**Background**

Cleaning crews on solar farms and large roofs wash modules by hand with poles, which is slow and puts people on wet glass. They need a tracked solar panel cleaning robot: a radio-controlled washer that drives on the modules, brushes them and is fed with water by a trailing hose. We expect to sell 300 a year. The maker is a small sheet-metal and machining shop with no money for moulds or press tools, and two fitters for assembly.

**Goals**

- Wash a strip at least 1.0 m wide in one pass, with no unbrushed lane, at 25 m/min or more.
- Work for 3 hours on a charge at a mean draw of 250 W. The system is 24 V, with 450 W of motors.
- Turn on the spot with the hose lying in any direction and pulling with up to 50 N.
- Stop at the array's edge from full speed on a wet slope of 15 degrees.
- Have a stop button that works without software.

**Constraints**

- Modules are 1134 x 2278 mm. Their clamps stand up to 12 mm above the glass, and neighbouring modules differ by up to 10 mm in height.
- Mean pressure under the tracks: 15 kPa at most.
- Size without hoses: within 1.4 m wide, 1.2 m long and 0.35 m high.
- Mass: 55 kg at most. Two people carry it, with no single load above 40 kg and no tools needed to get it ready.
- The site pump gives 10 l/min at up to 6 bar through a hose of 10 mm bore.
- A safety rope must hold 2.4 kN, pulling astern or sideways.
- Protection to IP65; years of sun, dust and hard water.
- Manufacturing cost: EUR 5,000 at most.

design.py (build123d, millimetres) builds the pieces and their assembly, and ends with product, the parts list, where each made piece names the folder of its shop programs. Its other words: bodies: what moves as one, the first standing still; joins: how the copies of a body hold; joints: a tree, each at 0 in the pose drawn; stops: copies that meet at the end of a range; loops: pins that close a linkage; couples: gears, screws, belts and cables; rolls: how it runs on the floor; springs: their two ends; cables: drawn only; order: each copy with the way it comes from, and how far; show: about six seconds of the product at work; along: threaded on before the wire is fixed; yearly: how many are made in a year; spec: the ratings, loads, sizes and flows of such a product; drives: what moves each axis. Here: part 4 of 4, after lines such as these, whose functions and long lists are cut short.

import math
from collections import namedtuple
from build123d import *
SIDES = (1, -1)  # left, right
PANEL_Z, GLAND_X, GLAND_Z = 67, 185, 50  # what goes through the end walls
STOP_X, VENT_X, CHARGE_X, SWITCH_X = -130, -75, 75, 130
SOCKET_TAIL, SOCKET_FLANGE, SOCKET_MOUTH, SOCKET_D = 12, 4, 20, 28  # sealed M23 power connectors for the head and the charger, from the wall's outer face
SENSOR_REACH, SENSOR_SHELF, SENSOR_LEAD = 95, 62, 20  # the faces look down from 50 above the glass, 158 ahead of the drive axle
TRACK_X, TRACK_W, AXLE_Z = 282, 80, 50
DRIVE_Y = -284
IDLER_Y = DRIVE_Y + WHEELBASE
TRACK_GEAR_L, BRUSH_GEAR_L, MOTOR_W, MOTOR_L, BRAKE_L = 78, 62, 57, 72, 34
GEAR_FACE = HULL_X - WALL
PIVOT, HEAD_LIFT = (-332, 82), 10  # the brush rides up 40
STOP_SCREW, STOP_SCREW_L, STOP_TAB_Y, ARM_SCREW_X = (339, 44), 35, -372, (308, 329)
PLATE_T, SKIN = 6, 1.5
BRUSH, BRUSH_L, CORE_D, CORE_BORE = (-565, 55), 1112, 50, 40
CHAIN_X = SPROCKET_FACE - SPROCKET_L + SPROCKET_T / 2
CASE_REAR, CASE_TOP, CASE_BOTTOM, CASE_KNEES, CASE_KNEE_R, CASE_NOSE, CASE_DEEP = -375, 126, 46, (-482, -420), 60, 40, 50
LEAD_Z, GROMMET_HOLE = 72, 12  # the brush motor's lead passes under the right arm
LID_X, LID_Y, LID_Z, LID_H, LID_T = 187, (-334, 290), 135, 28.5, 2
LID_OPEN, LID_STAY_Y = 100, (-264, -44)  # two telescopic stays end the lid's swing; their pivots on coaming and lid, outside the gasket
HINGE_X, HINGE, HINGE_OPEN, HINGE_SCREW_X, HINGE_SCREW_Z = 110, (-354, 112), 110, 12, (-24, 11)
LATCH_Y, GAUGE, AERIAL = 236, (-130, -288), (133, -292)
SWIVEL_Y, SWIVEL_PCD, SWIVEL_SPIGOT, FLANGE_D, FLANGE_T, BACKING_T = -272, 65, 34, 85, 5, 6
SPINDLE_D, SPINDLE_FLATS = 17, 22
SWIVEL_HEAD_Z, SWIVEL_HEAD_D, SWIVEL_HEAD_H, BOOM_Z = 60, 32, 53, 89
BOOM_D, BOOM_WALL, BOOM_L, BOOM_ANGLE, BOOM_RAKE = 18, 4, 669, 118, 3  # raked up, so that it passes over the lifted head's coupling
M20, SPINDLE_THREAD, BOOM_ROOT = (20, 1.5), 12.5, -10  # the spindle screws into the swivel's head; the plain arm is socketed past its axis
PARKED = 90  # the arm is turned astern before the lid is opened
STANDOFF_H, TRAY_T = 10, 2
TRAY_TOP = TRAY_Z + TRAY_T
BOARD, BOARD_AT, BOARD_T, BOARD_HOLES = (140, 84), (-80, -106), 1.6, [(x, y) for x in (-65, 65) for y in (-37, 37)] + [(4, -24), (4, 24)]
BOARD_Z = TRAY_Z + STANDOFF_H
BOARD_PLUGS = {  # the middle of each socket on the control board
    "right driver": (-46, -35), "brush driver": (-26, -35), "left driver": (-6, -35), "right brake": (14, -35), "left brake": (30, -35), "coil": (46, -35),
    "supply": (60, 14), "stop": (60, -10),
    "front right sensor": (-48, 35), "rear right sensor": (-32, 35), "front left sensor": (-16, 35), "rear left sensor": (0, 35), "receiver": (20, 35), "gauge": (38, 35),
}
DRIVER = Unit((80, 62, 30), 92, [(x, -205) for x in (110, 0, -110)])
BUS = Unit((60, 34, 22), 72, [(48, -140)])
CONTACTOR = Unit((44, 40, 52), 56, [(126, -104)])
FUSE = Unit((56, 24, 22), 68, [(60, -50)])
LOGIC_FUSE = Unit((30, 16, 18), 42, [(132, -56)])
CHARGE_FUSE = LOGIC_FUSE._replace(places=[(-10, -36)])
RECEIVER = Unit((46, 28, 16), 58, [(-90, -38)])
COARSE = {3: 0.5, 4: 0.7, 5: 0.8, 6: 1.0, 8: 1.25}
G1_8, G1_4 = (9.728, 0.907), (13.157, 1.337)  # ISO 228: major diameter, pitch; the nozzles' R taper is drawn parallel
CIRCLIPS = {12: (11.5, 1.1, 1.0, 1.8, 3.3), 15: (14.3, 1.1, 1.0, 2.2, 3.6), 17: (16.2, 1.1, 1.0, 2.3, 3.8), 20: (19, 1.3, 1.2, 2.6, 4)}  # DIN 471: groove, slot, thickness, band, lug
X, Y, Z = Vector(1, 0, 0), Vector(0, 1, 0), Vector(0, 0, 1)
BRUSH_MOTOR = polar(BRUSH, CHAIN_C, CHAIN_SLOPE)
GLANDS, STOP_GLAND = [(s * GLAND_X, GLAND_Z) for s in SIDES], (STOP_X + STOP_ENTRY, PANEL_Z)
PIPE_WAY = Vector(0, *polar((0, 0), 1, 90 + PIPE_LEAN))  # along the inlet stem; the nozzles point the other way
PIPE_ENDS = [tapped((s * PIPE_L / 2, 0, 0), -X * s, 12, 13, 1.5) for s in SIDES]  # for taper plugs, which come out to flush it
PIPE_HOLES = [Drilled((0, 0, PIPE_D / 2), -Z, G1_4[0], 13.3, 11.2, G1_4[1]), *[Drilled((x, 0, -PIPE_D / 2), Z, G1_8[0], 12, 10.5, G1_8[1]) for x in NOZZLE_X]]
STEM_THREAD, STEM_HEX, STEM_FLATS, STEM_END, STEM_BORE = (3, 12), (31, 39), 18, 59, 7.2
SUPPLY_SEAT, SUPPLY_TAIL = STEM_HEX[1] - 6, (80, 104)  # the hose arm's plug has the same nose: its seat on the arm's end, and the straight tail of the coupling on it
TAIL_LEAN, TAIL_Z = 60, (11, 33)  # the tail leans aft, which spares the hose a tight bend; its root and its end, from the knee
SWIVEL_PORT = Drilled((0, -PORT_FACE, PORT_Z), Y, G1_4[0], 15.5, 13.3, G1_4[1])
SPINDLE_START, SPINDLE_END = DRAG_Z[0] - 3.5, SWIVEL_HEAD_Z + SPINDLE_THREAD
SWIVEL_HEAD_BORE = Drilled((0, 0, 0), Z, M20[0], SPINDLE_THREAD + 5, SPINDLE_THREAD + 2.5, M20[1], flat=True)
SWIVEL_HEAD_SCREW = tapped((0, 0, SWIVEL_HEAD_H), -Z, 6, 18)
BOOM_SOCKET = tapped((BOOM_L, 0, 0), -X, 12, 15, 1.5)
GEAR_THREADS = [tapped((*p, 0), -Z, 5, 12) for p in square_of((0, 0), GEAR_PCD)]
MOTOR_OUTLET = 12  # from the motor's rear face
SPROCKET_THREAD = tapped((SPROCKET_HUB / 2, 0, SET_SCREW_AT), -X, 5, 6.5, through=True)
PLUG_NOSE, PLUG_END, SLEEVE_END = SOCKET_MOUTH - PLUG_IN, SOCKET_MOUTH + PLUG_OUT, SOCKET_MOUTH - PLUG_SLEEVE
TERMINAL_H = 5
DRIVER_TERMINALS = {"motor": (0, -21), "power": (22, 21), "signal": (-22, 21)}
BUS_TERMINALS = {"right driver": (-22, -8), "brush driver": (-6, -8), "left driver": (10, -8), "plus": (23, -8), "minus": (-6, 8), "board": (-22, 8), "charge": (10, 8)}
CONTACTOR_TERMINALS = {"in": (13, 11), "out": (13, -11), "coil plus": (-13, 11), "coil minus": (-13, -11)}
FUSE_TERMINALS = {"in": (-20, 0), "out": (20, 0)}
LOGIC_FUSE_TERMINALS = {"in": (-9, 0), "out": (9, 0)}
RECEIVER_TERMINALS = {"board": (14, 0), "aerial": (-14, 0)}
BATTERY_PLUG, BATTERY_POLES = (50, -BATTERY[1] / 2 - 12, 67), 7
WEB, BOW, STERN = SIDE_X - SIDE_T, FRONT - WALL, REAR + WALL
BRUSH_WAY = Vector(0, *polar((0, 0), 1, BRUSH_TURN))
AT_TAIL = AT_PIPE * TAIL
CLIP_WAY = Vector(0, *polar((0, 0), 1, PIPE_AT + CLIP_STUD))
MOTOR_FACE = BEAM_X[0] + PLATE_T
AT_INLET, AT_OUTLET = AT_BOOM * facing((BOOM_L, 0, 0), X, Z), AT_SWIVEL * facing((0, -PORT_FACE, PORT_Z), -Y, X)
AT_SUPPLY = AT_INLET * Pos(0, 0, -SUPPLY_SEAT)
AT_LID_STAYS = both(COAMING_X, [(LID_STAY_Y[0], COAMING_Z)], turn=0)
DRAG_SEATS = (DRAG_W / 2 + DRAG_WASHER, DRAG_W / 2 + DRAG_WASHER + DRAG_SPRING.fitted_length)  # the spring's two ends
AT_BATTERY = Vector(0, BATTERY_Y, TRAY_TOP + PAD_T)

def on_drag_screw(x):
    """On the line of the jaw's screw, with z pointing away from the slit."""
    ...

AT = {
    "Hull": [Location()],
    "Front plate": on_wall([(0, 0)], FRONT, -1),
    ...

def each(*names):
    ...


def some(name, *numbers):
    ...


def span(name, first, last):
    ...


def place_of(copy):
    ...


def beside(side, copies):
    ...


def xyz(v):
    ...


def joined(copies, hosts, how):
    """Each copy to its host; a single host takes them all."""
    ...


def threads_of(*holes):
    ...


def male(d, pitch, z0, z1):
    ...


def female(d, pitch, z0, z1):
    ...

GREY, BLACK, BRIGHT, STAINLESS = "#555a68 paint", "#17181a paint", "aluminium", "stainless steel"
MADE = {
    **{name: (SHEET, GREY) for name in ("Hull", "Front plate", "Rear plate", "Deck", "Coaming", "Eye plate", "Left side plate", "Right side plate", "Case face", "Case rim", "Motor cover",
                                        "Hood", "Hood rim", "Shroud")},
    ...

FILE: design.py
PLANNED_THREADS = {  # those that carry water are set in anaerobic pipe sealant, which also locks them
    "Swivel body": threads_of(SWIVEL_PORT),
    "Swivel spindle": male(*M20, SWIVEL_HEAD_Z + 2.65, SPINDLE_END),
    "Swivel head": threads_of(SWIVEL_HEAD_BORE, SWIVEL_HEAD_SCREW),
    "Hose arm": threads_of(BOOM_SOCKET),
    "Spray pipe": threads_of(*PIPE_ENDS, *PIPE_HOLES),
    "Inlet stem": male(*G1_4, *STEM_THREAD),
}
STANDARD = {  # all stainless; a screw without a lock nut is set in medium thread locker, which also seals it
    "ISO7380 M3x6": ["Board screw"],
    "ISO7380 M4x8": ["Case screw", "Hinge leaf screw", "Stop box screw", "Tray screw", "Unit screw"],
    "ISO7380 M4x10": ["Bracket screw"],
    "ISO7380 M4x12": ["Hinge foot screw"],
    "ISO7380 M5x8": ["Deck screw", "Side screw", "Outer guide screw"],
    "ISO7380 M5x12": ["Insert screw", "Motor clamp screw", "Short tie screw"],
    "ISO7380 M5x16": ["Housing screw", "Lug front screw", "Brush motor screw", "Hood screw", "Handle screw", "Flange screw"],
    "ISO7380 M5x35": ["Long tie screw"],
    "ISO7380 M6x16": ["Carrier screw", "Lug side screw"],
    "ISO7380 M6x25": ["Stay screw"],
    "ISO7380 M8x20": ["Rope eye screw"],
    "ISO7380 M8x25": ["Idler clamp screw"],
    "TAPPING 4.2x9.5": ["Shroud screw"],
    "ISO4762 M5x70": ["Drag screw"],
    "ISO4762 M6x20": ["Beam screw", "Arm screw"],
    f"ISO4017 M6x{STOP_SCREW_L}": ["Stop screw"],
    "ISO4762 M6x60": ["Cross bolt"],
    "ISO4026 M5x6": ["Sprocket set screw"],
    "ISO4026 M6x16": ["Arm set screw"],
    "ISO2338 6x16": ["Beam dowel"],
    "ISO2338 6x35": ["Drag pin"],
    "ISO7089 M5": ["Drag washer"],
    "ISO4032 M6": ["Stop nut"],
    "ISO4035 M12x1.5": ["Gland nut", "Vent nut"],
    "ISO7040 M5": ["Clip nut", "Drag nut"],
    "ISO7040 M6": ["Cross nut"],
    "ISO7040 M8": ["Rope eye nut"],
    "CLINCH M4": ["Wall clinch nut", "Lid clinch nut", "Tray clinch nut"],
    "CLINCH M5": ["Clinch nut M5"],
    "STANDOFF M3x10": ["Board standoff"],
    "STUD M5x10": ["Coaming stud"],
}
BEARING_NUMBERS = {"Hull": 6805, "Main": 6004, "Nose": 6804, "Idler": 6002, "Roller": 6001, "Swivel": 6803}  # rings and balls hardened to 58 HRC, with rubber seals on both sides


def bought(name, material, finish, grams, threads=None, **more):
    return {"bought": name, "material": material, "finish": finish, "grams": grams, **({"threads": threads} if threads else {}), **more}


def circlip(d, grams):
    groove, slot, t = CIRCLIPS[d][:3]
    return bought(f"shaft circlip DIN 471 {d} x {t:g}, groove {groove} x {slot}", "stainless spring steel 301", STAINLESS, grams, flexible=True)


def sealing_screw(head, d, length, grams):
    """For the holes in hull and lid: a rubber ring lies in a groove under its head, which still seats on metal."""
    return bought(f"self-sealing {head} screw M{d} x {length}, hexagon socket, A2", "stainless steel 304", STAINLESS, grams, male(d, COARSE[d], 0, -length))


TRACK_MOTOR = "brushless planetary gear motor 60 mm, 24 V 150 W, 25:1, 120 rpm, 10 N m, with Hall sensors and spring-applied brake"
BRUSH_MOTOR_UNIT = "brushless planetary gear motor 60 mm, 24 V 150 W, 10:1, 300 rpm, 4.3 N m, with Hall sensors, IP65"
ROLLER_BRUSH = "roller brush 130 x 1100, nylon tufts on a PVC core 50 x 5"
HINGE_UNIT, LATCH_UNIT = "torque hinge 40 wide, cranked, 5 N m, opens 110 degrees", "quarter-turn latch with T-handle and ramped tongue, 22 mm, grip 32, IP65"
GAUGE_UNIT, AERIAL_UNIT = "round battery gauge 24 V, 36 mm, IP65", "stub aerial 2.4 GHz, bulkhead, IP67"
SENSOR_UNIT, STOP_UNIT = "ultrasonic sensor M18, 24 V, 20 to 250 mm, NPN, IP67", "emergency stop station 68 x 68, 40 mm head, twist release, 2 NC, rear entry, IP65"
SWITCH_UNIT, SOCKET_UNIT = "battery isolator switch 48 V 100 A, 22 mm, IP66", "circular connector M23, panel socket, front mount M20 x 1.5, female, 3 poles 28 A, earth and 5 signal poles, IP67"
CHARGE_UNIT, BATTERY_UNIT = "circular connector M23, panel socket with screw cap, front mount M20 x 1.5, fitted with 2 female poles 28 A, IP67", "lithium battery pack 24 V 50 Ah, with protection board, thermistor, XT90 plug and two handles"
PIN_UNIT, EYE_UNIT = "detent pin 10 x 30 with ring, stainless, 47 kN double shear", "folding pad eye, 8 mm D-ring, two M8 at 62, working load 10 kN, stainless"
LID_STAY_UNIT = "telescopic lid stay 220 to 335, flat, with end stop, stainless"
CLIP_UNIT = "P-clip 20 mm, band 12 wide, rubber-lined stainless steel, M5"
SOCKET_THREADS, SLEEVE_THREAD = male(*M20, 0, -SOCKET_TAIL) + male(23, 1, PLUG_NOSE, SOCKET_MOUTH), female(23, 1, SLEEVE_END, SOCKET_MOUTH)
BOUGHT = {
    "Track gearbox": bought(TRACK_MOTOR, "steel and aluminium", "steel", 950, threads_of(*GEAR_THREADS)),
    "Track motor": bought(TRACK_MOTOR, "steel and copper", "black paint", 950),
    "Track brake": bought(TRACK_MOTOR, "steel", "zinc steel", 330),
    "Track motor shaft": bought(TRACK_MOTOR, "steel C45", "steel", 68),
    "Brush gearbox": bought(BRUSH_MOTOR_UNIT, "steel and aluminium", "steel", 750, threads_of(*GEAR_THREADS)),
    "Brush motor": bought(BRUSH_MOTOR_UNIT, "steel and copper", "black paint", 950),
    "Brush motor shaft": bought(BRUSH_MOTOR_UNIT, "steel C45", "steel", 68),
    "Track": bought("timing belt T10, 80 wide, endless, 1250 long, 125 teeth, with guide rib and rubber tread", "rubber", "black rubber", 1465),
    "Sprocket": bought("sprocket 06B-1, 14 teeth, bore 14, keyway 5", "stainless steel 304", STAINLESS, 137, threads_of(SPROCKET_THREAD)),
    "Chain": bought("roller chain 06B-1, simplex, 46 pitches, with connecting link", "stainless steel 304", "steel", 179),
    "Brush core": bought(ROLLER_BRUSH, "PVC", "black plastic", 1100),
    "Bristles": bought(ROLLER_BRUSH, "PA6", "black plastic", 650),
    **{f"{name} bearing {ring}": {"bought": f"BEARING {number}", "material": "stainless steel 440C", "finish": STAINLESS} for name, number in BEARING_NUMBERS.items() for ring in ("inner", "outer")},
    "Lip seal": bought("rotary shaft seal 25 x 35 x 7, type AS, nbr", "rubber NBR", "black rubber", 7),
    "Swivel O-ring": {"bought": "ORING 17x2", "material": "rubber EPDM", "finish": "black rubber"},
    "Pulley key": bought("parallel key DIN 6885 A 6 x 6 x 22", "stainless steel 316", STAINLESS, 6),
    "Stub key": bought("parallel key DIN 6885 A 5 x 5 x 16", "stainless steel 316", STAINLESS, 3),
    "Pulley circlip": circlip(20, 1.3), "Shaft circlip": circlip(20, 1.3), "Idler circlip": circlip(15, 0.7), "Spindle circlip": circlip(SPINDLE_D, 0.8), "Roller circlip": circlip(12, 0.5),
    "Housing circlip": bought("bore circlip DIN 472 42 x 1.75, groove 44.5 x 1.85", "stainless spring steel 301", STAINLESS, 5.4, flexible=True),
    "Hull circlip": bought("bore circlip with short lugs 37 x 1.5, groove 39 x 1.6", "stainless spring steel 301", STAINLESS, 3.7, flexible=True),
    "Stay spacer": bought("spacer sleeve 6.4 x 12 x 8", "aluminium 6061", BRIGHT, 1.7),
    "Long tie spacer": bought("spacer sleeve 5.3 x 10 x 23", "aluminium 6061", BRIGHT, 3.5), "Short tie spacer": bought("spacer sleeve 5.3 x 10 x 3", "aluminium 6061", BRIGHT, 0.5),
    "Arm collar": bought("spacer sleeve 18.1 x 24 x 6", "aluminium 6061", BRIGHT, 3.2),
    "Handle washer": bought("large washer ISO 7093 M5, 5.3 x 15 x 1.2, A2", "stainless steel 304", STAINLESS, 1.5),
    "Tension screw": bought("hexagon screw ISO 4017 M6 x 90 with a nylon locking strip, A2", "stainless steel 304", STAINLESS, 19, male(6, 1, 0, -90)),
    "Outer tension screw": bought("hexagon screw ISO 4017 M6 x 60 with a nylon locking strip, A2", "stainless steel 304", STAINLESS, 14, male(6, 1, 0, -60)),
    "Lift stop": bought("shoulder screw 10 x 10, M8, ISO 7379, A2", "stainless steel 304", STAINLESS, 20, male(8, 1.25, -2.8, -13)),
    "Pivot pin": bought(PIN_UNIT, "stainless steel 304", STAINLESS, 30.9), "Pull ring": bought(PIN_UNIT, "stainless steel 304", STAINLESS, 1.8),
    "Gearbox screw": sealing_screw("cap", 5, 20, 4.5), "Axle screw": sealing_screw("button", 6, 16, 4.6),
    "Inner guide screw": sealing_screw("button", 5, 10, 2.4), "Swivel screw": sealing_screw("cap", 5, 16, 4),
    "Floor standoff": bought("self-clinching standoff M4 x 10, blind thread", "stainless steel 303", STAINLESS, 2.4, female(4, 0.7, STANDOFF_H, STANDOFF_H - 7)),
    "Hood stud": {"bought": "STUD M5x10", "material": "stainless steel 304", "finish": GREY},  # its head is coated with the hood
    "Lid stay sleeve": bought(LID_STAY_UNIT, "stainless steel 304", STAINLESS, 61), "Lid stay bar": bought(LID_STAY_UNIT, "stainless steel 304", STAINLESS, 24),
    "Lid stay nut": bought("shoulder nut M5, neck 7 x 2, 10 across flats", "brass", "nickel", 2, female(5, 0.8, 0, 5)),
    "Lid stay screw": {"bought": "ISO7380 M5x8", "material": "stainless steel 304", "finish": BLACK},  # its head is black like the lid
    "Pivot bush": bought("flanged plain bush 10 x 12 x 7, flange 18, plastic", "PA6", "dark grey plastic", 0.6),
    "Rope eye": bought(EYE_UNIT, "stainless steel 316", STAINLESS, 51), "Rope eye base": bought(EYE_UNIT, "stainless steel 316", STAINLESS, 84),
    "Case post": bought("hexagon standoff M4 x 50, male and female", "stainless steel 303", STAINLESS, 16, male(4, 0.7, 0, -PLATE_T) + female(4, 0.7, CASE_DEEP, CASE_DEEP - 10)),
    "Grommet": bought("rubber grommet for a 12 mm hole, 12 x 8, 2 mm panel", "rubber EPDM", "black rubber", 0.95, flexible=True),
    "Pipe clip": bought(CLIP_UNIT, "stainless steel 304", STAINLESS, 8), "Clip liner": bought(CLIP_UNIT, "rubber EPDM", "black rubber", 1.8, flexible=True),
    "Pipe plug": bought("taper screw plug DIN906 M12x1.5, stainless, hexagon socket 6", "stainless steel 316", STAINLESS, 7, male(12, 1.5, 0, -10)),
    "Nozzle": bought("flat fan nozzle R1/8, 110 degrees, 0.8 l/min at 3 bar", "stainless steel 303", STAINLESS, 8, male(*G1_8, 0, -6)),
    "Arm plug": bought("quick coupling plug DN 7.2, M12 x 1.5, with captive seal and thimble strainer 0.3 mm", "stainless steel 316", STAINLESS, 33, male(12, 1.5, SUPPLY_SEAT, SUPPLY_SEAT - 12)),
    "Supply coupling": bought("quick coupling DN 7.2 with a straight tail for a 10 mm hose", "stainless steel 303", STAINLESS, 100),
    "Outlet barb": bought("hose barb fitting G1/4, hose 10 mm, straight, with captive seal", "stainless steel 316", STAINLESS, 23, male(*G1_4, 0, -8)),
    "Quick coupling": bought("quick coupling DN 7.2 with a 60 degree tail for a 10 mm hose", "stainless steel 303", STAINLESS, 125),
    "Hose clip": bought("hose clip, ear type, 17 to 19", "stainless steel 304", STAINLESS, 3),
    "Hinge foot": bought(HINGE_UNIT, "zinc", BLACK, 60), "Hinge leaf": bought(HINGE_UNIT, "zinc", BLACK, 45),
    "Latch body": bought(LATCH_UNIT, "zinc", BLACK, 40, male(22, 1.5, 0, -18)), "Latch nut": bought(LATCH_UNIT, "brass", "nickel", 10, female(22, 1.5, 0, 5)),
    "Latch handle": bought(LATCH_UNIT, "zinc", "chrome", 80), "Latch tongue": bought(LATCH_UNIT, "stainless steel 304", STAINLESS, 28),
    "Battery gauge": bought(GAUGE_UNIT, "ABS", "chrome", 30, male(36, 1.5, 0, -12)), "Gauge nut": bought(GAUGE_UNIT, "PA6", "black plastic", 3, female(36, 1.5, 0, 5)),
    "Aerial": bought(AERIAL_UNIT, "brass", "nickel", 10, male(8, 1, 0, -10)), "Aerial nut": bought(AERIAL_UNIT, "brass", "nickel", 1.4, female(8, 1, 0, 3)),
    "Edge sensor": bought(SENSOR_UNIT, "PBT-GF30", "black plastic", 30, male(18, 1, 0, -11)), "Sensor nut": bought(SENSOR_UNIT, "PBT-GF30", "black plastic", 1.5, female(18, 1, 0, 4)),
    "Gland": {"bought": "GLAND M12", "finish": "black plastic"}, "Stop gland nut": bought("thin gland lock nut M12 x 1.5, 15 across flats", "brass", "nickel", 2, female(12, 1.5, 0, 3)),
    "Vent": bought("pressure equalising membrane vent M12 x 1.5, IP67", "PA6", "black plastic", 2, male(12, 1.5, 0, -10)),
    "Stop button": bought(STOP_UNIT, "PA6", "red plastic", 28, male(22, 1.5, -0.5, -13)), "Stop button nut": bought(STOP_UNIT, "PA6", "grey plastic", 4, female(22, 1.5, 0, 6)),
    "Stop contacts": bought(STOP_UNIT, "PA6", "grey plastic", 28), "Stop box": bought(STOP_UNIT, "ABS", "grey plastic", 32), "Stop box lid": bought(STOP_UNIT, "ABS", "yellow plastic", 32),
    "Main switch": bought(SWITCH_UNIT, "PA6-GF30", "black plastic", 90, male(22, 1.5, 0, 12)), "Main switch nut": bought(SWITCH_UNIT, "PA6-GF30", "black plastic", 2, female(22, 1.5, 0, 5)),
    "Main switch knob": bought(SWITCH_UNIT, "PA6-GF30", "red plastic", 10),
    "Socket O-ring": {"bought": "ORING 22x1.5", "material": "rubber EPDM", "finish": "black rubber"},
    "Head socket": bought(SOCKET_UNIT, "zinc", "nickel", 45, SOCKET_THREADS), "Head socket nut": bought(SOCKET_UNIT, "brass", "nickel", 6, female(*M20, 0, 4)),
    "Head plug": bought("circular connector M23, keyed cable plug, male, 3 poles 28 A, earth and 5 signal poles, IP67", "zinc", "nickel", 130, SLEEVE_THREAD),
    "Charge socket": bought(CHARGE_UNIT, "zinc", "nickel", 45, SOCKET_THREADS), "Charge socket nut": bought(CHARGE_UNIT, "brass", "nickel", 6, female(*M20, 0, 4)),
    "Charge cap": bought(CHARGE_UNIT, "zinc", "nickel", 22, SLEEVE_THREAD),
    "Motor driver": bought("brushless motor driver 24 V, 10 A, 20 A peak, Hall inputs, current limit", "aluminium", "black paint", 170),
    "Bus block": bought("power distribution block, 2 poles, 60 A, covered, with three blade fuses 15 A", "PA6", "grey plastic", 80),
    "Contactor": bought("DC contactor 50 A, coil 24 V 4 W, sealed", "PBT-GF30", "black plastic", 190),
    "Fuse holder": bought("MIDI fuse holder with fuse 40 A 58 V", "PA6", "black plastic", 40),
    "Logic fuse": bought("blade fuse holder with fuse 3 A 32 V", "PA6", "black plastic", 10),
    "Charge fuse": bought("blade fuse holder with fuse 15 A 32 V", "PA6", "black plastic", 10),
    "Receiver": bought("radio receiver 2.4 GHz, 5 V, serial output, range 250 m", "ABS", "black plastic", 18),
    "Battery": bought(BATTERY_UNIT, "cells in ABS", "blue plastic", 7900),
    "Battery strap": bought("hook-and-loop strap 40 x 700", "webbing", "black fabric", 30, flexible=True),
}


# ---------------------------------------------------------------- cables and hoses
def routed(d, finish, *corners, body="frame"):
    """A cable along straight runs with round bends; a body's name among the corners holds for those after it."""
    points, bodies = [], []
    for corner in corners:
        if isinstance(corner, str):
            body = corner
        else:
            points, bodies = points + [Vector(corner)], bodies + [body]
    ways = [(b - a).normalized() for a, b in zip(points, points[1:])]
    through = [[bodies[0], xyz(points[0]), xyz(ways[0])]]
    for point, on, come, go in zip(points[1:], bodies[1:], ways, ways[1:]):
        back = 3.4 * d * math.tan(math.radians(come.get_angle(go)) / 2)
        through += [[on, xyz(point - come * back), xyz(come)], [on, xyz(point + go * back), xyz(go)]]
    return {"d": d, "finish": finish, "through": through + [[bodies[-1], xyz(points[-1]), xyz(ways[-1])]]}


def terminal(unit, at, k=0):
    return unit.places[k][0] + at[0], unit.places[k][1] + at[1], TRAY_TOP + unit.size[2] + TERMINAL_H


def socket(name):
    return BOARD_AT[0] + BOARD_PLUGS[name][0], BOARD_AT[1] + BOARD_PLUGS[name][1], BOARD_Z + BOARD_T


def down_to(end, high):
    return Vector(Vector(end).X, Vector(end).Y, high), end


def arch(d, finish, start, end, high):
    return routed(d, finish, *down_to(start, high)[::-1], *down_to(end, high))


def hose(finish, *rows):
    return {"d": 18, "finish": finish, "through": [[body, xyz(at), xyz(Vector(way).normalized())] for body, at, way in rows]}


def stop_core(s):
    """One core of the stop button's cable, from the end of its sheath round to a terminal in the top or bottom of the contact block."""
    y, over, terminal_x = STOP_SHEATH.Y + 14, PANEL_Z + s * 27, STOP_X - 7
    return routed(1.6, RED, STOP_SHEATH + Z * s * 0.9, (STOP_SHEATH.X, y, PANEL_Z + s * 0.9), (STOP_SHEATH.X, y, over), (terminal_x, y, over), (terminal_x, y, PANEL_Z + s * 19))


RED, DARK, SIGNAL = "red rubber", "black rubber", "grey rubber"
DRIVERS = ("left", "brush", "right")
POLES = [AT_BATTERY + Vector(BATTERY_PLUG) + X * (s * BATTERY_POLES) for s in SIDES]
STUDS = [Vector(SWITCH_X, STERN - 44, PANEL_Z + s * 12) for s in SIDES]
STOP_SHEATH, LANE = Vector(STOP_GLAND[0], STERN + 12, PANEL_Z), 178  # the lanes beside the battery
CHARGE_POLES = [Vector(CHARGE_X + s * 3.5, STERN - SOCKET_TAIL, PANEL_Z) for s in SIDES]
SECOND_LUG = Vector(-3.5, 3.5)  # where a second ring terminal leaves a stud
XH_PITCH = 2.5  # JST XH
SENSOR_OUT = SENSOR_SHELF + SENSOR_LEAD
MOTOR_X, BRAKE_X = GEAR_FACE - TRACK_GEAR_L - MOTOR_L + MOTOR_OUTLET, GEAR_FACE - TRACK_GEAR_L - MOTOR_L - BRAKE_L / 2
LEAD_X = MOTOR_FACE + BRUSH_GEAR_L + MOTOR_L + 4
BOOM_WAY = AT_INLET.z_axis.direction
BOOM_TIP = AT_INLET.position
HOSE_ROOT = (AT_SUPPLY * Pos(0, 0, SUPPLY_TAIL[0])).position  # of the supply hose, on its coupling's tail
TAIL_WAY, TAIL_TIP = AT_TAIL.z_axis.direction, (AT_TAIL * Pos(0, 0, TAIL_Z[1])).position
HOSE_BEND = 72  # of the red hose, from the coupling's tail up to its crest: four diameters, as it flexes when the head rides up
HOSE_CREST = TAIL_TIP + (TAIL_WAY.cross(X) + Z) * HOSE_BEND

# Rails
#   BAT    24 V (21 to 29.4), 40 A: battery + > fuse > main switch > contactor's input; battery - > bus block; 6 mm2
#   DRIVE  24 V, 19 A rated, 38 A peak: contactor > bus block, 15 A fuse a way > three drivers, 2 x 1.5 mm2 each, 13 A peak
#   LOGIC  24 V, 1 A: contactor's input > 3 A logic fuse > J1 > 2 A fuse on the board, return from the bus block; 0.75 mm2; feeds sensors and gauge
#   CHARGE 29.4 V, 10 A: socket in the rear wall > 15 A fuse > the main fuse's output, ahead of the main switch; return to the bus block; 2.5 mm2
#   SAFE   24 V, 0.8 A: LOGIC > stop button (J2) > contactor's coil and both brakes, so that the button cuts the drives and closes the brakes
#   5 V    0.5 A from U1 on the board: microcontroller and receiver
# Plugs on the board: only those with the same pin-out fit each other. Supply VH, stop button Micro-Fit, receiver and gauge PH; brakes and coil, sensors and drivers XH of 2, 3 and 5 poles
# Loads
#   track motors, 6.3 A rated, with Hall sensors: drivers 1 and 3, by their 6 mm leads; speed, direction, enable and pulses on J5 and J3
#   brush motor, 6.3 A rated, with Hall sensors: driver 2, by the socket in the front wall and the head's lead; signals on J4
#   brakes, 0.3 A each: Q1 and Q2 on J6 and J7;  contactor's coil, 0.17 A: Q3 on J8
#   edge sensors: J9 to J12, through the glands;  receiver: J13, with the aerial's coaxial lead;  battery gauge: J14
CABLES = [
    routed(5, RED, POLES[0], POLES[0] - Y * 20, *down_to(terminal(FUSE, FUSE_TERMINALS["in"]), POLES[0].Z)),
    routed(5, DARK, POLES[1], POLES[1] - Y * 20, (20, -70, 106), *down_to(terminal(BUS, BUS_TERMINALS["minus"]), 106)),
    routed(5, RED, *down_to(terminal(FUSE, FUSE_TERMINALS["out"]), STUDS[0].Z)[::-1], (LANE, -30, STUDS[0].Z), (LANE, 212, STUDS[0].Z), (SWITCH_X, 230, STUDS[0].Z), STUDS[0]),
    routed(5, RED, STUDS[1], (SWITCH_X, 230, STUDS[1].Z), (LANE, 212, STUDS[1].Z), (LANE, 60, STUDS[1].Z), (LANE - 14, -4, 92), (150, -45, 108), *down_to(terminal(CONTACTOR, CONTACTOR_TERMINALS["in"]), 108)),
    arch(5, RED, terminal(CONTACTOR, CONTACTOR_TERMINALS["out"]), terminal(BUS, BUS_TERMINALS["plus"]), 106),
    routed(3.4, RED, CHARGE_POLES[0], CHARGE_POLES[0] - Y * 30, (110, 224, 40), (LANE + 10, 224, 40), (LANE + 10, 40, 40), (LANE + 10, -4, 64), (30, -4, 64),
           *down_to(terminal(CHARGE_FUSE, LOGIC_FUSE_TERMINALS["in"]), 64)),
    routed(3.4, DARK, CHARGE_POLES[1], CHARGE_POLES[1] - Y * 34, (106, 218, 34), (LANE, 218, 34), (LANE, 30, 34), (LANE, -20, 50), (100, -24, 72), (90, -84, 72), *down_to(terminal(BUS, BUS_TERMINALS["charge"]), 72)),
    arch(3.4, RED, terminal(CHARGE_FUSE, LOGIC_FUSE_TERMINALS["out"]), Vector(terminal(FUSE, FUSE_TERMINALS["out"])) + SECOND_LUG, 70),
    *[arch(5, DARK, terminal(BUS, BUS_TERMINALS[f"{name} driver"]), terminal(DRIVER, DRIVER_TERMINALS["power"], k), 83) for k, name in enumerate(DRIVERS)],
    arch(2.4, RED, Vector(terminal(CONTACTOR, CONTACTOR_TERMINALS["in"])) + SECOND_LUG, terminal(LOGIC_FUSE, LOGIC_FUSE_TERMINALS["in"]), 101),
    arch(2.4, RED, terminal(LOGIC_FUSE, LOGIC_FUSE_TERMINALS["out"]), Vector(socket("supply")) + Y * 2.5, 65),
    arch(2.4, DARK, terminal(BUS, BUS_TERMINALS["board"]), Vector(socket("supply")) - Y * 2.5, 69),
    arch(1.6, RED, Vector(socket("coil")) - X * XH_PITCH / 2, terminal(CONTACTOR, CONTACTOR_TERMINALS["coil plus"]), 94),
    arch(1.6, DARK, Vector(socket("coil")) + X * XH_PITCH / 2, terminal(CONTACTOR, CONTACTOR_TERMINALS["coil minus"]), 91),
    routed(4, "yellow rubber", STOP_SHEATH, STOP_SHEATH - Y * 56, (-LANE, 214, PANEL_Z), (-LANE, -10, PANEL_Z), (-150, -80, 87), *down_to(socket("stop"), 87)),
    stop_core(1), stop_core(-1),
    *[arch(4, SIGNAL, socket(f"{name} driver"), terminal(DRIVER, DRIVER_TERMINALS["signal"], k), high) for k, (name, high) in enumerate(zip(DRIVERS, (91, 85, 79)))],
    *[arch(6, DARK, terminal(DRIVER, DRIVER_TERMINALS["motor"], k), (s * MOTOR_X, DRIVE_Y, AXLE_Z + MOTOR_W / 2 + 4), 106) for s, k in ((1, 0), (-1, 2))],
    routed(3, DARK, *down_to(socket("left brake"), 101)[::-1], (66, -205, 101), (66, -255, 101), *down_to((BRAKE_X, DRIVE_Y, AXLE_Z + 31), 101)),  # round the swivel's jaw
    arch(3, DARK, socket("right brake"), (-BRAKE_X, DRIVE_Y, AXLE_Z + 31), 101),
    routed(6, DARK, (0, BOW + SOCKET_TAIL, PANEL_Z), (0, -296, PANEL_Z), (0, -262, 83), *down_to(terminal(DRIVER, DRIVER_TERMINALS["motor"], 1), 83)),
    routed(7, DARK, (0, BOW - PLUG_END, PANEL_Z), (0, BOW - PLUG_END - 30, PANEL_Z), "head", (-200, -424, LEAD_Z), (-280, BRUSH_MOTOR[0], LEAD_Z),
           (LEAD_X + 26, BRUSH_MOTOR[0], LEAD_Z), (LEAD_X + 10, *BRUSH_MOTOR), (LEAD_X, *BRUSH_MOTOR)),
    *[routed(4, SIGNAL, (s * (TRACK_X - 13), BOW - SENSOR_REACH, SENSOR_OUT), *down_to((s * GLAND_X, BOW - SENSOR_REACH, GLAND_Z), SENSOR_OUT), *down_to((s * GLAND_X, -324, GLAND_Z), 94)[::-1],
             (s * GLAND_X, y, 94), *down_to(socket(f"front {name} sensor"), 94)) for s, name, y in ((1, "left", -72), (-1, "right", -110))],
    *[routed(4, SIGNAL, (s * (TRACK_X - 13), STERN + SENSOR_REACH, SENSOR_OUT), (s * GLAND_X, STERN + SENSOR_REACH, SENSOR_OUT), (s * GLAND_X, STERN + 34, GLAND_Z), (s * GLAND_X, 260, GLAND_Z),
             (s * (LANE + 14), 200, 86), (s * (LANE + 14), -16, 86), *down_to(socket(f"rear {name} sensor"), 86)) for s, name in zip(SIDES, ("left", "right"))],
    arch(3, SIGNAL, socket("receiver"), terminal(RECEIVER, RECEIVER_TERMINALS["board"]), 65),

    # the lid's two leads lie in loops that pay out as it opens
    routed(2.8, DARK, "lid", (*AERIAL, LID_Z - 10), (*AERIAL, 110), "frame", (40, -296, 112), (40, -266, 112), (130, -266, 112), (130, -200, 112), *down_to(terminal(RECEIVER, RECEIVER_TERMINALS["aerial"]), 112)),
    routed(3, DARK, "lid", (*GAUGE, LID_Z - 20), (*GAUGE, 98), "frame", (-40, -296, 116), (-40, -256, 116), (-130, -256, 116), (-130, -200, 116), *down_to(socket("gauge"), 116)),
    hose("#e8391e rubber", ("lid", AT_OUTLET.position - Y * 7, -Y), ("lid", AT_OUTLET.position - Y * 30, -Y), ("head", HOSE_CREST, -Y),
         *[("head", (AT_TAIL * Pos(0, 0, z)).position, -TAIL_WAY) for z in TAIL_Z[::-1]]),
    hose("#e59a3c rubber", ("hose arm", HOSE_ROOT + BOOM_WAY, BOOM_WAY), ("hose arm", HOSE_ROOT + BOOM_WAY * 24, BOOM_WAY), ("hose arm", HOSE_ROOT + Vector(-45, 160, -40), (-0.1, 1, -0.4)),
         ("hose arm", HOSE_ROOT + Vector(-70, 570, -170), (-0.05, 1, -0.25)), ("hose arm", HOSE_ROOT + Vector(-125, 1120, -252), (-0.15, 1, 0))),
]


# ---------------------------------------------------------------- order of assembly
def put(copies, way, travel):
    return {"put": each(copies) if isinstance(copies, str) else copies, "from": xyz(way), "travel": travel}


def along_axis(copies, travel, way=1):
    """Screws, nuts and rings come along their own z; one step for each direction."""
    steps = {}
    for copy in each(copies) if isinstance(copies, str) else copies:
        steps.setdefault(tuple(xyz(place_of(copy).z_axis.direction * way)), []).append(copy)
    return [put(names, z, travel) for z, names in steps.items()]


def by_hatch(copies, travel):
    """What sits on the inside of the hull's walls comes down through the hatch, then along its own z."""
    steps = []
    for copy in copies:
        way = place_of(copy).z_axis.direction * travel
        at = place_of(copy).position + way
        over = Vector(max(-120, min(at.X, 120)) - at.X, max(-250, min(at.Y, 200)) - at.Y)
        steps.append({"put": [copy], "path": [xyz(move) for move in (way, over, Z * 130) if move.length > 1]})
    return steps


def bearings(name, numbers, travel, way=1):
    return [step for k in numbers for step in along_axis([f"{name} bearing inner-{k}", f"{name} bearing outer-{k}"], travel, way)]


def group(name, steps, way=None, travel=0, path=None):
    """Built aside, then brought in straight or along a path."""
    return [{"group": name, "steps": steps}, {"put": [f"@{name}"], "path": path} if path else put([f"@{name}"], way, travel)]


def running_gear(k, side, name):
    out, here = X * side, lambda *names: beside(side, each(*names))
    rollers = range(3 * k - 2, 3 * k + 1)
    return [
        # the bearings are pressed on the shaft against its collar on the bench, and slide into the housing with it
        *group(f"{name} seal housing", [
            {"put": [f"Seal housing-{k}"]},
            *group(f"{name} drive shaft", [{"put": [f"Drive shaft-{k}"]}, *bearings("Hull", [k], 10, -1), *bearings("Hull", [k + 2], 55)], -out, 95),
            put([f"Hull circlip-{k}"], -out, 10), put([f"Lip seal-{k}"], out, 45),
        ], out, 20),
        *along_axis(here("Flange screw"), 20),
        *group(f"{name} gearmotor", [{"put": [f"Track {part}-{k}" for part in ("gearbox", "motor", "brake", "motor shaft")]}], path=[xyz(-out * 42), xyz(Z * 8), xyz(Y * 80), xyz(-out * 55), xyz(Z * 130)]),
        *along_axis(here("Gearbox screw"), 25),
        put([f"Pulley key-{k}"], Z, 10),
        put([f"Stay-{k}", f"Idler guide-{k}"], out, 20),
        *by_hatch([f"Axle screw-{4 * k}", *here("Inner guide screw")], 20),
        # under the deck the belt's rib can't cross a pulley's teeth: the belt is laid round both pulleys on the bench, and the three go on together
        *group(f"{name} belt", [
            {"put": [f"Idler pulley-{k}"]}, *bearings("Idler", [k], 30, -1), *bearings("Idler", [k + 2], 30), put([f"Idler axle-{k}"], out, 115), put([f"Idler circlip-{k}"], -out, 50),
            put([f"Drive pulley-{k}"], out, 90), {"put": [f"Track-{k}"], "in_place": "wound"},
        ], out, 140),
        put([f"Pulley circlip-{k}"], out, 25),
        *group(f"{name} bogie", [
            {"put": [f"Roller carrier-{k}"]},
            *[step for n in rollers for step in group(f"roller {n}", [
                {"put": [f"Roller-{n}"]}, *bearings("Roller", [n], 12, -1), *bearings("Roller", [n + 6], 12), put([f"Roller axle-{n}"], -out, 70), put([f"Roller circlip-{n}"], out, 10)], -out, 20)],
            *along_axis(here("Carrier screw"), 20),
        ], path=[xyz(Z * 4), xyz(out * 140)]),  # lifted over the rib
        *by_hatch(span("Axle screw", 4 * k - 3, 4 * k - 1), 20),
        put([f"Stay spacer-{k}"], out, 15),
        *group(f"{name} side", [
            {"put": [f"{name.capitalize()} side plate-1"]}, *along_axis([f"Clinch nut M5-{k + 4}"], 5), put([f"Idler guide-{k + 2}", f"Head lug-{k}"], out, 30),
            *along_axis(here("Outer guide screw", "Lug side screw", "Lift stop"), 20),
        ], out, 40),
        *along_axis(here("Stay screw", "Side screw", "Lug front screw"), 30),
        put([f"Tension block-{k}"], out, 15), *along_axis(here("Idler clamp screw"), 30),  # tightened once the belt is taut
        *along_axis(here("Tension screw", "Outer tension screw"), 95),
        put(here("Handle washer"), Z, 10), put([f"Handle-{k}"], Z, 10),
        {"put": here("Handle screw"), "path": [xyz(-Z * 18), xyz(out * 30)]},
    ]


def head_end(k, name, out, housing, on_stub=()):
    """An end plate with its bearings and stub shaft is built aside, set on its dowels and screwed to the beam; on_stub is fitted to the stub first."""
    stub = group(f"{name.lower()} stub", [{"put": [f"{name} stub-1"]}, *on_stub], out, 100) if on_stub else [put([f"{name} stub-1"], out, 85)]
    steps = [{"put": [f"{name} end plate-1"]}, put(housing, X, 25), *along_axis(span("Housing screw", 4 * k - 3, 4 * k), 20),
             *bearings("Main", [k], 25), *along_axis([f"Housing circlip-{k}"], 10), *stub, put([f"Shaft circlip-{k}"], -out, 62)]
    return [*group(f"{name.lower()} end", steps, out, 85), *along_axis(beside(out.X, each("Beam screw")), 25)]


# Carrying: the supply hose parts at the arm's tip; the plug, the quick coupling and two detent pins free the head; without it, the robot's centre of mass lies between the handles' feet.
# Service. Brush: off come the cross bolts and the idle end plate. Chain: the case. Brush motor: the case and the motor cover. Spray pipe: the inlet stem and four nuts.
# Track: slacken the idler's clamp screw, tension from astern, clamp again. To change it, off come the head, the tension block and screws, the side plate and the
# drive pulley's circlip; both pulleys then draw off inside the belt, whose slack lower run passes under the rollers. The gearmotor's screws lie behind the pulley.
# Battery, fuses, drivers and board: under the lid, which stays shut for charging.
HEAD_STEPS = [
    {"put": ["Beam-1"]},
    put(["Arm block-1"], X, 275), put(["Arm block-2"], -X, 295),
    put(["Beam insert-1"], -X, 160), put(["Beam insert-2"], X, 160), *along_axis("Insert screw", 15), *along_axis("Beam dowel", 15),
    *[step for k, name, side in ((1, "Left", 1), (2, "Right", -1)) for step in group(f"arm {k}", [
        {"put": [f"{name} head arm-1"]}, put([f"Pivot bush-{k}"], -X * side, 10),
        put([f"Stop screw-{k}"], -Y, 35), put([f"Stop nut-{k}"], Y, 30)], Y, 20)],
    *along_axis("Arm screw", 25),
    *head_end(1, "Drive", -X, "Drive bearing housing", [*bearings("Nose", [1], 45, -1), put(["Shaft circlip-3"], -X, 35)]),
    *group("roller brush", [{"put": ["Brush core-1", "Bristles-1"]}, *along_axis("Brush hub", 45)], path=[[50, 0, 0], [0, -85, -85]]),
    *head_end(2, "Idle", X, "Bearing housing"),
    *along_axis("Cross bolt", 65), *along_axis("Cross nut", 50),
    put(["Stub key-1"], BRUSH_WAY, 8),
    *group("brush gearmotor", [{"put": ["Brush gearbox-1", "Brush motor-1", "Brush motor shaft-1"]}, put(["Motor plate-1"], -X, 40), *along_axis("Brush motor screw", 20)], X, 40),
    put("Sprocket", -X, 35), *along_axis("Sprocket set screw", 12),
    {"put": ["Chain-1"], "in_place": "wound"}, *along_axis("Motor clamp screw", 15),  # tightened once the chain is taut
    *along_axis("Case post", 10),
    *group("chain case", [{"put": ["Case face-1"]}, put(["Case rim-1"], X, 60)], -X, 65),
    *along_axis("Case screw", 12),
    *group("hood", [
        {"put": ["Hood-1"]}, put(["Hood rim-1"], X, 10), put(["Hood rim-2"], -X, 10), *along_axis("Hood stud", 12, -1),
        *group("spray pipe", [{"put": ["Spray pipe-1"]}, *[put([f"Pipe clip-{k}", f"Clip liner-{k}"], X * side, 430) for k, side in ((2, -1), (1, -1), (3, 1), (4, 1))],
                              *along_axis(each("Pipe plug", "Nozzle"), 12)], -CLIP_WAY, 30),
        *along_axis("Clip nut", 10), put(["Inlet stem-1"], PIPE_WAY, 45),
    ], Z - Y * 0.5, 120),
    put(each("Long tie spacer", "Short tie spacer"), -Z, 60), *along_axis(each("Long tie screw", "Short tie screw"), 40),
    *group("motor cover", [{"put": ["Motor cover-1"]}, put(["Grommet-1"], X, 10)], Y, 110),
    *along_axis("Hood screw", 20),
    put("Shroud", -Z, 100), *along_axis("Shroud screw", 12),
]
LID_STEPS = [
    {"put": ["Lid-1"]},
    *along_axis("Lid clinch nut", 5), put("Lid gasket", -Z, 30), *group("backing plate", [{"put": ["Backing plate-1"]}, put("Drag pin", -Z, 10)], -Z, 30), put(["Swivel gasket-1"], Z, 10),
    *group("swivel", [{"put": ["Swivel body-1"]}, put(["Swivel O-ring-2"], -Z, 42), put(["Swivel O-ring-1"], -Z, 34), put(["Swivel O-ring-3"], Z, 25),
                      *bearings("Swivel", [1], 10, -1), *bearings("Swivel", [2], 10),
                      *group("spindle", [{"put": ["Swivel spindle-1"]}, put(["Swivel head-1"], Z, 18)], Z, 100), put(["Spindle circlip-1"], -Z, 25), *along_axis("Outlet barb", 12)], Z, 55),
    *along_axis("Swivel screw", 20),
    *group("drag", [{"put": ["Drag jaw-1"]}, *along_axis(span("Drag washer", 1, 2), 5), *along_axis("Drag screw", 75), put("Drag spring", X, 30), put(["Drag washer-3"], X, 12), put("Drag nut", X, 12)], -Z, 25),
    put(["Spindle circlip-2"], -Z, 8),
    put(["Latch body-1", "Latch handle-1"], Z, 45), put(["Battery gauge-1", "Aerial-1"], Z, 25), put(["Latch nut-1", "Gauge nut-1", "Aerial nut-1"], -Z, 40), put(["Latch tongue-1"], -Z, 10),
    *[put([f"Hinge foot-{k}", f"Hinge leaf-{k}"], -Y, 10) for k in (1, 2)], *along_axis("Hinge leaf screw", 10),
]
TRAY_STEPS = [
    {"put": ["Electronics tray-1"]},
    *along_axis("Tray clinch nut", 5), put("Board standoff", -Z, 12),
    put(each("Motor driver", "Bus block", "Contactor", "Fuse holder", "Logic fuse", "Charge fuse", "Receiver", "Control board"), Z, 20), put(each("Unit screw", "Board screw"), Z, 12),
]
ORDER = [
    {"put": ["Hull-1"]},
    put("Floor standoff", -Z, 12), *along_axis(span("Clinch nut M5", 7, 14), 5),
    *group("front wall", [{"put": ["Front plate-1"]}, *along_axis(span("Clinch nut M5", 1, 4) + span("Wall clinch nut", 1, 8), 5)], -Y, 30),
    *group("rear wall", [{"put": ["Rear plate-1"]}, *along_axis(span("Wall clinch nut", 9, 16), 5)], Y, 30),
    put(["Deck-1"], Z, 20), *[step for k in (1, 2) for step in group(f"coaming {k}", [{"put": [f"Coaming-{k}"]}, *along_axis([f"Coaming stud-{k}"], 12, -1)], Z, 30)],
    put("Eye plate", Y, 60), *along_axis("Deck screw", 12),
    put(each("Rope eye base", "Rope eye"), Z, 10), *along_axis("Rope eye screw", 25), *along_axis("Rope eye nut", 15),
    *[step for k, side in enumerate(SIDES, 1) for step in group(f"lid stay {k}", [{"put": [f"Lid stay sleeve-{k}", f"Lid stay bar-{k}"]}, *along_axis([f"Lid stay nut-{k + 2}"], 5)], X * side, 12)],
    *along_axis(span("Lid stay nut", 1, 2), 10),
    *along_axis(span("Gland", 1, 4) + each("Vent"), 20), *by_hatch(each("Gland nut", "Vent nut") + ["Gland-5"], 16),
    *group("head socket", [{"put": ["Head socket-1"]}, put(["Socket O-ring-1"], Y, 20)], -Y, 20), *group("charge socket", [{"put": ["Charge socket-1"]}, put(["Socket O-ring-2"], -Y, 20)], Y, 70),
    *by_hatch(each("Head socket nut", "Charge socket nut"), 16), *by_hatch(each("Main switch"), -20), *along_axis("Main switch nut", 15), *along_axis(each("Main switch knob", "Charge cap"), 10),
    put("Stop gland nut", Y, 10), put(["Stop box-1"], Y, 60), *along_axis("Stop box screw", 30),
    *group("stop button", [{"put": ["Stop box lid-1"]}, put(["Stop button-1"], Y, 15), put(["Stop button nut-1"], -Y, 30), put(["Stop contacts-1"], -Y, 20)], Y, 50),
    *running_gear(1, 1, "left"), *running_gear(2, -1, "right"),
    put(span("Sensor bracket", 1, 2), -Y, 10), put(span("Sensor bracket", 3, 4), Y, 60), *along_axis("Bracket screw", 12),
    put("Edge sensor", Z, 60), put("Sensor nut", -Z, 20),
    *group("electronics", TRAY_STEPS, Z, 120),
    put(["Battery tray-1"], Z, 120), *along_axis("Tray screw", 12), put(["Battery pad-1"], Z, 120), put(["Battery-1"], Z, 120), {"put": ["Battery strap-1"], "in_place": "tied"},
    *group("lid", LID_STEPS, path=[[0, -10.5, 0], [0, 0, 60]]), *along_axis("Hinge foot screw", 15),
    *along_axis("Lid stay screw", 12),  # the lid is raised for these, so that their nuts can be held
    *group("head", HEAD_STEPS, path=[[0, -3.5, 0], [0, 0, 24], [0, -120, 0]]),
    *[put([f"Pivot pin-{k}", f"Pull ring-{k}"], X * side, 45) for k, side in enumerate(SIDES, 1)], put(["Head plug-1"], -Y, 15), put(["Quick coupling-1"], PIPE_WAY, 22),
    *group("hose arm", [{"put": ["Hose arm-1"]}, put(["Arm collar-1"], -BOOM_WAY, 40), *along_axis("Arm plug", 55)], BOOM_WAY, 30), *along_axis("Arm set screw", 20),
    *along_axis("Supply coupling", 22), *along_axis("Hose clip", 25),
]


# ---------------------------------------------------------------- what moves
def hinge(name, on, at, axis, **more):
    return {"name": name, "type": "hinge", "on": on, "moves": name, "at": xyz(at), "axis": xyz(axis), **more}


SIDE_NAMES = list(enumerate(("left", "right"), 1))
BODIES = {
    "frame": ["Hull-1"],
    **{f"{name} track": [f"{part}-{k}" for part in ("Track motor shaft", "Drive shaft", "Pulley key", "Drive pulley", "Pulley circlip")] + some("Hull bearing inner", k, k + 2) for k, name in SIDE_NAMES},
    **{f"{name} idler": [f"Idler pulley-{k}"] + some("Idler bearing outer", k, k + 2) for k, name in SIDE_NAMES},
    **{f"roller {k}": [f"Roller-{k}"] + some("Roller bearing outer", k, k + 6) for k in range(1, 7)},
    "head": each("Pivot bush", "Left head arm", "Right head arm", "Stop screw", "Stop nut", "Arm screw", "Arm block", "Beam", "Beam insert", "Insert screw", "Drive end plate", "Idle end plate", "Beam screw",
                 "Beam dowel", "Drive bearing housing", "Bearing housing", "Housing screw", "Main bearing outer", "Nose bearing outer", "Housing circlip", "Shroud", "Shroud screw",
                 "Motor plate", "Motor clamp screw", "Brush gearbox", "Brush motor", "Brush motor screw", "Chain",
                 "Case post", "Case face", "Case rim", "Case screw", "Motor cover", "Grommet", "Hood", "Hood rim", "Hood screw", "Long tie spacer", "Short tie spacer", "Long tie screw", "Short tie screw",
                 "Hood stud", "Pipe clip", "Clip liner", "Clip nut", "Spray pipe", "Pipe plug", "Inlet stem", "Quick coupling", "Nozzle") + ["Hose clip-3"],
    "brush": each("Brush core", "Bristles", "Brush hub", "Idle stub", "Drive stub", "Stub key", "Cross bolt", "Cross nut", "Main bearing inner", "Nose bearing inner", "Shaft circlip") + ["Sprocket-1", "Sprocket set screw-1"],
    "brush motor": ["Brush motor shaft-1", "Sprocket-2", "Sprocket set screw-2"],
    "lid": each("Lid", "Lid gasket", "Lid clinch nut", "Hinge leaf", "Hinge leaf screw", "Latch body", "Latch nut", "Battery gauge", "Gauge nut", "Aerial", "Aerial nut", "Backing plate", "Swivel body",
                "Swivel gasket", "Swivel screw", "Swivel O-ring", "Swivel bearing outer", "Outlet barb", "Drag jaw", "Drag pin", "Drag screw", "Drag washer", "Drag spring", "Drag nut",
                "Lid stay screw") + span("Lid stay nut", 3, 4) + ["Hose clip-2"],
    **{f"{name} stay {part}": [f"Lid stay {part}-{k}"] for k, name in SIDE_NAMES for part in ("sleeve", "bar")},
    "latch": each("Latch handle", "Latch tongue"),
    "hose arm": each("Swivel spindle", "Swivel bearing inner", "Spindle circlip", "Swivel head", "Hose arm", "Arm collar", "Arm set screw", "Arm plug", "Supply coupling") + ["Hose clip-1"],
    "rope eye": each("Rope eye"),
}
TRACK_DRIVE = {"rated": 10, "peak": 20, "speed": 720, "brake": True}  # 0.48 N m x 25 x 0.85; 120 rpm moves the belt 28.8 m/min
ARM_PARKED = {"hose arm": PARKED - BOOM_ANGLE}

product = {
    "name": "Tracked solar panel cleaning robot",
    "yearly": 300,
    "pieces": {
        **{name: {"folder": name.lower().replace(" ", "_"), "material": material, "finish": finish, **({"threads": PLANNED_THREADS[name]} if name in PLANNED_THREADS else {})}
           for name, (material, finish) in MADE.items()},
        **{name: {"bought": size, "material": "stainless steel 304", "finish": STAINLESS} for size, names in STANDARD.items() for name in names},
        **BOUGHT,
    },
    "bodies": BODIES,
    "joins": [
        # TIG welds, all round where they close the hull
        *joined(["Front plate-1", "Rear plate-1", "Deck-1"], "Hull-1", "weld"),
        *joined(["Front plate-1", "Rear plate-1", "Eye plate-1", *each("Coaming")], "Deck-1", "weld"), ["Eye plate-1", "Rear plate-1", "weld"],
        ["Coaming-1", "Coaming-2", "weld"], ["Case rim-1", "Case face-1", "weld"],
        *joined(each("Hood rim"), "Hood-1", "weld"),
        # clinch parts
        *joined(each("Floor standoff") + span("Clinch nut M5", 7, 14), "Hull-1", "press"),
        *joined(span("Clinch nut M5", 1, 4) + span("Wall clinch nut", 1, 8), "Front plate-1", "press"),
        *joined(span("Wall clinch nut", 9, 16), "Rear plate-1", "press"),
        *joined(span("Clinch nut M5", 5, 6), ["Left side plate-1", "Right side plate-1"], "press"),
        *joined(each("Lid clinch nut"), "Lid-1", "press"),
        *joined(each("Coaming stud"), each("Coaming"), "press"),
        *joined(each("Hood stud"), "Hood-1", "press"),
        *joined(each("Tray clinch nut", "Board standoff"), "Electronics tray-1", "press"),
        # bearings, seals and bushes
        *joined(each("Lip seal"), each("Seal housing"), "press"),
        *joined(each("Hull bearing inner"), each("Drive shaft"), "press"),
        *joined(each("Main bearing outer"), each("Drive bearing housing", "Bearing housing"), "press"),
        *joined(each("Main bearing inner"), each("Drive stub", "Idle stub"), "press"), ["Nose bearing inner-1", "Drive stub-1", "press"],
        *joined(each("Idler bearing outer"), each("Idler pulley"), "press"),
        *joined(each("Roller bearing outer"), each("Roller"), "press"),
        *joined(each("Swivel bearing outer"), "Swivel body-1", "press"),
        *joined(each("Pivot bush"), ["Left head arm-1", "Right head arm-1"], "press"),
        *joined(span("Beam dowel", 1, 2), "Beam insert-1", "press"), *joined(span("Beam dowel", 3, 4), "Beam insert-2", "press"), ["Drag pin-1", "Backing plate-1", "press"],
        *joined(each("Clip liner"), "Spray pipe-1", "clamp"),
        *joined(["Swivel head-1", "Arm collar-1"], "Hose arm-1", "glue"),  # retaining compound, which also seals the socket
        ["Main switch knob-1", "Main switch-1", "press"],  # the knob turns its switch a quarter, and the stop button travels; both are drawn still
        ["Quick coupling-1", "Inlet stem-1", "snap"], ["Supply coupling-1", "Arm plug-1", "snap"],  # balls lock each in its plug's groove until its sleeve is pulled
        *joined(["Lid gasket-1", "Backing plate-1"], "Lid-1", "glue"), ["Battery pad-1", "Battery tray-1", "glue"],
        *joined(each("Seal housing"), "Hull-1", "glue"), ["Stop box-1", "Rear plate-1", "glue"],  # flange sealant, which parts again; the threads hold them
        *joined(["Battery-1", "Battery tray-1"], "Battery strap-1", "tie"),  # it closes by hook and loop
    ],
    "joints": [
        *[hinge(f"{name} track", "frame", (s * TRACK_X, DRIVE_Y, AXLE_Z), X) for s, (_, name) in zip(SIDES, SIDE_NAMES)],
        *[hinge(f"{name} idler", "frame", (s * TRACK_X, IDLER_Y, AXLE_Z), X) for s, (_, name) in zip(SIDES, SIDE_NAMES)],  # drawn tensioned and locked; the take-up is no joint
        *[hinge(f"roller {k}", "frame", at.position, X) for k, at in enumerate(AT["Roller"], 1)],
        hinge("head", "frame", (0, *PIVOT), -X, range=[0, HEAD_LIFT], holds_by="load"),  # it lies on its stop screws, which set 0 up or down, and rides up over the modules' frames
        hinge("brush motor", "head", (CHAIN_X, *BRUSH_MOTOR), -X),
        hinge("brush", "head", (0, *BRUSH), -X),
        hinge("lid", "frame", (0, *HINGE), X, range=[0, LID_OPEN], after={"latch": 90, **ARM_PARKED}, holds_by=["Hinge leaf-1", "Hinge foot-1"]),  # both hoses are uncoupled first
        hinge("latch", "lid", (0, LATCH_Y, LID_Z), Z, range=[0, 90]),
        hinge("hose arm", "lid", (0, SWIVEL_Y, LID_Z), Z, holds_by=["Drag jaw-1", "Swivel spindle-1"]),
        *[hinge(f"{name} stay sleeve", "frame", at.position, X) for at, (_, name) in zip(AT_LID_STAYS, SIDE_NAMES)],
        *[hinge(f"{name} stay bar", f"{name} stay sleeve", at.position, Y, type="slide") for at, (_, name) in zip(AT_LID_STAYS, SIDE_NAMES)],
        hinge("rope eye", "frame", AT["Rope eye"][0].position, X, slack=True),
    ],
    "stops": [
        {"joint": "head", "at": 0, "between": ["Stop screw-1", "Front plate-1"]},
        {"joint": "head", "at": HEAD_LIFT, "between": ["Left head arm-1", "Lift stop-1"]},
        *[{"joint": "lid", "at": LID_OPEN, "between": [f"Lid stay bar-{k}", f"Lid stay sleeve-{k}"]} for k, _ in SIDE_NAMES],
    ],
    "loops": [{"between": [f"{name} stay bar", "lid"], "at": xyz(at.position), "axis": xyz(X)} for at, (_, name) in zip(AT["Lid stay screw"], SIDE_NAMES)],
    "springs": [{"copy": "Drag spring-1", **{end: ["lid", xyz(on_drag_screw(x).position)] for end, x in zip(("from", "to"), DRAG_SEATS)}}],
    "couples": [
        *[{"follows": f"{name} idler", "drive": f"{name} track", "between": [f"Idler pulley-{k}", f"Drive pulley-{k}"], "belt": f"Track-{k}"} for k, name in SIDE_NAMES],
        *[{"follows": f"roller {n}", "drive": f"{name} track", "between": [f"Roller-{n}", f"Drive pulley-{k}"], "belt": f"Track-{k}"} for k, name in SIDE_NAMES for n in range(3 * k - 2, 3 * k + 1)],
        {"follows": "brush", "drive": "brush motor", "between": ["Sprocket-1", "Sprocket-2"], "belt": "Chain-1"},
    ],
    "drives": [
        *[{"joint": f"{name} track", "by": [f"Track gearbox-{k}", f"Track motor shaft-{k}"], **TRACK_DRIVE} for k, name in SIDE_NAMES],
        {"joint": "brush motor", "by": ["Brush gearbox-1", "Brush motor shaft-1"], "rated": 4.3, "peak": 8.6, "speed": 1800},
    ],
    "rolls": {"along": [0, -1, 0], "wheels": [[f"{name} track", f"Drive pulley-{k}"] for k, name in SIDE_NAMES]},
    "cables": CABLES,
    "order": ORDER,
    "show": [
        {"move": {"brush motor": 720}, "seconds": 1},
        {"move": {"roll": 600, "brush motor": 3600, "hose arm": -40}, "seconds": 2, "steady": True},
        {"move": {"head": HEAD_LIFT, "brush motor": 4320, "hose arm": 50}, "seconds": 1},
        {"move": {"head": 0, "roll": 0, "brush motor": 7200, "hose arm": 0}, "seconds": 2},
    ],
    "spec": {
        "grams": 40000,
        "volts": 24, "watts": 450, "ip": 65,
        "flows": [{"of": "water", "bar": 6, "in": xyz(HOSE_ROOT + BOOM_WAY * 4), "out": xyz(AT_OUTLET.position - Y * 23), "bore": 5},
                  {"of": "water", "bar": 6, "in": xyz(TAIL_TIP - TAIL_WAY * 4), "out": xyz((AT["Nozzle"][0] * Pos(0, 0, 6)).position), "bore": 3.5}],
        "loads": [{"on": "Hose arm-1", "newtons": 54, "way": [0, 0, -1], "at": xyz(BOOM_TIP)}, {"on": "Handle-1", "newtons": 220, "way": [0, 0, 1]},  # the hose's 50 N act 47 past the arm's end
                  *[{"on": "Rope eye-1", "newtons": 2400, "way": xyz(way)} for way in (Y, -X)],  # a fall on half a metre of slack rope, astern and abeam
                  {"on": "Idler pulley-1", "newtons": 100, "way": [1, 0, 0]},  # a skid turn with the idler on a module's frame
                  {"on": "Drive pulley-1", "newtons": 700, "way": [0, 1, 0]}],  # both runs of the belt at peak torque
    },
}
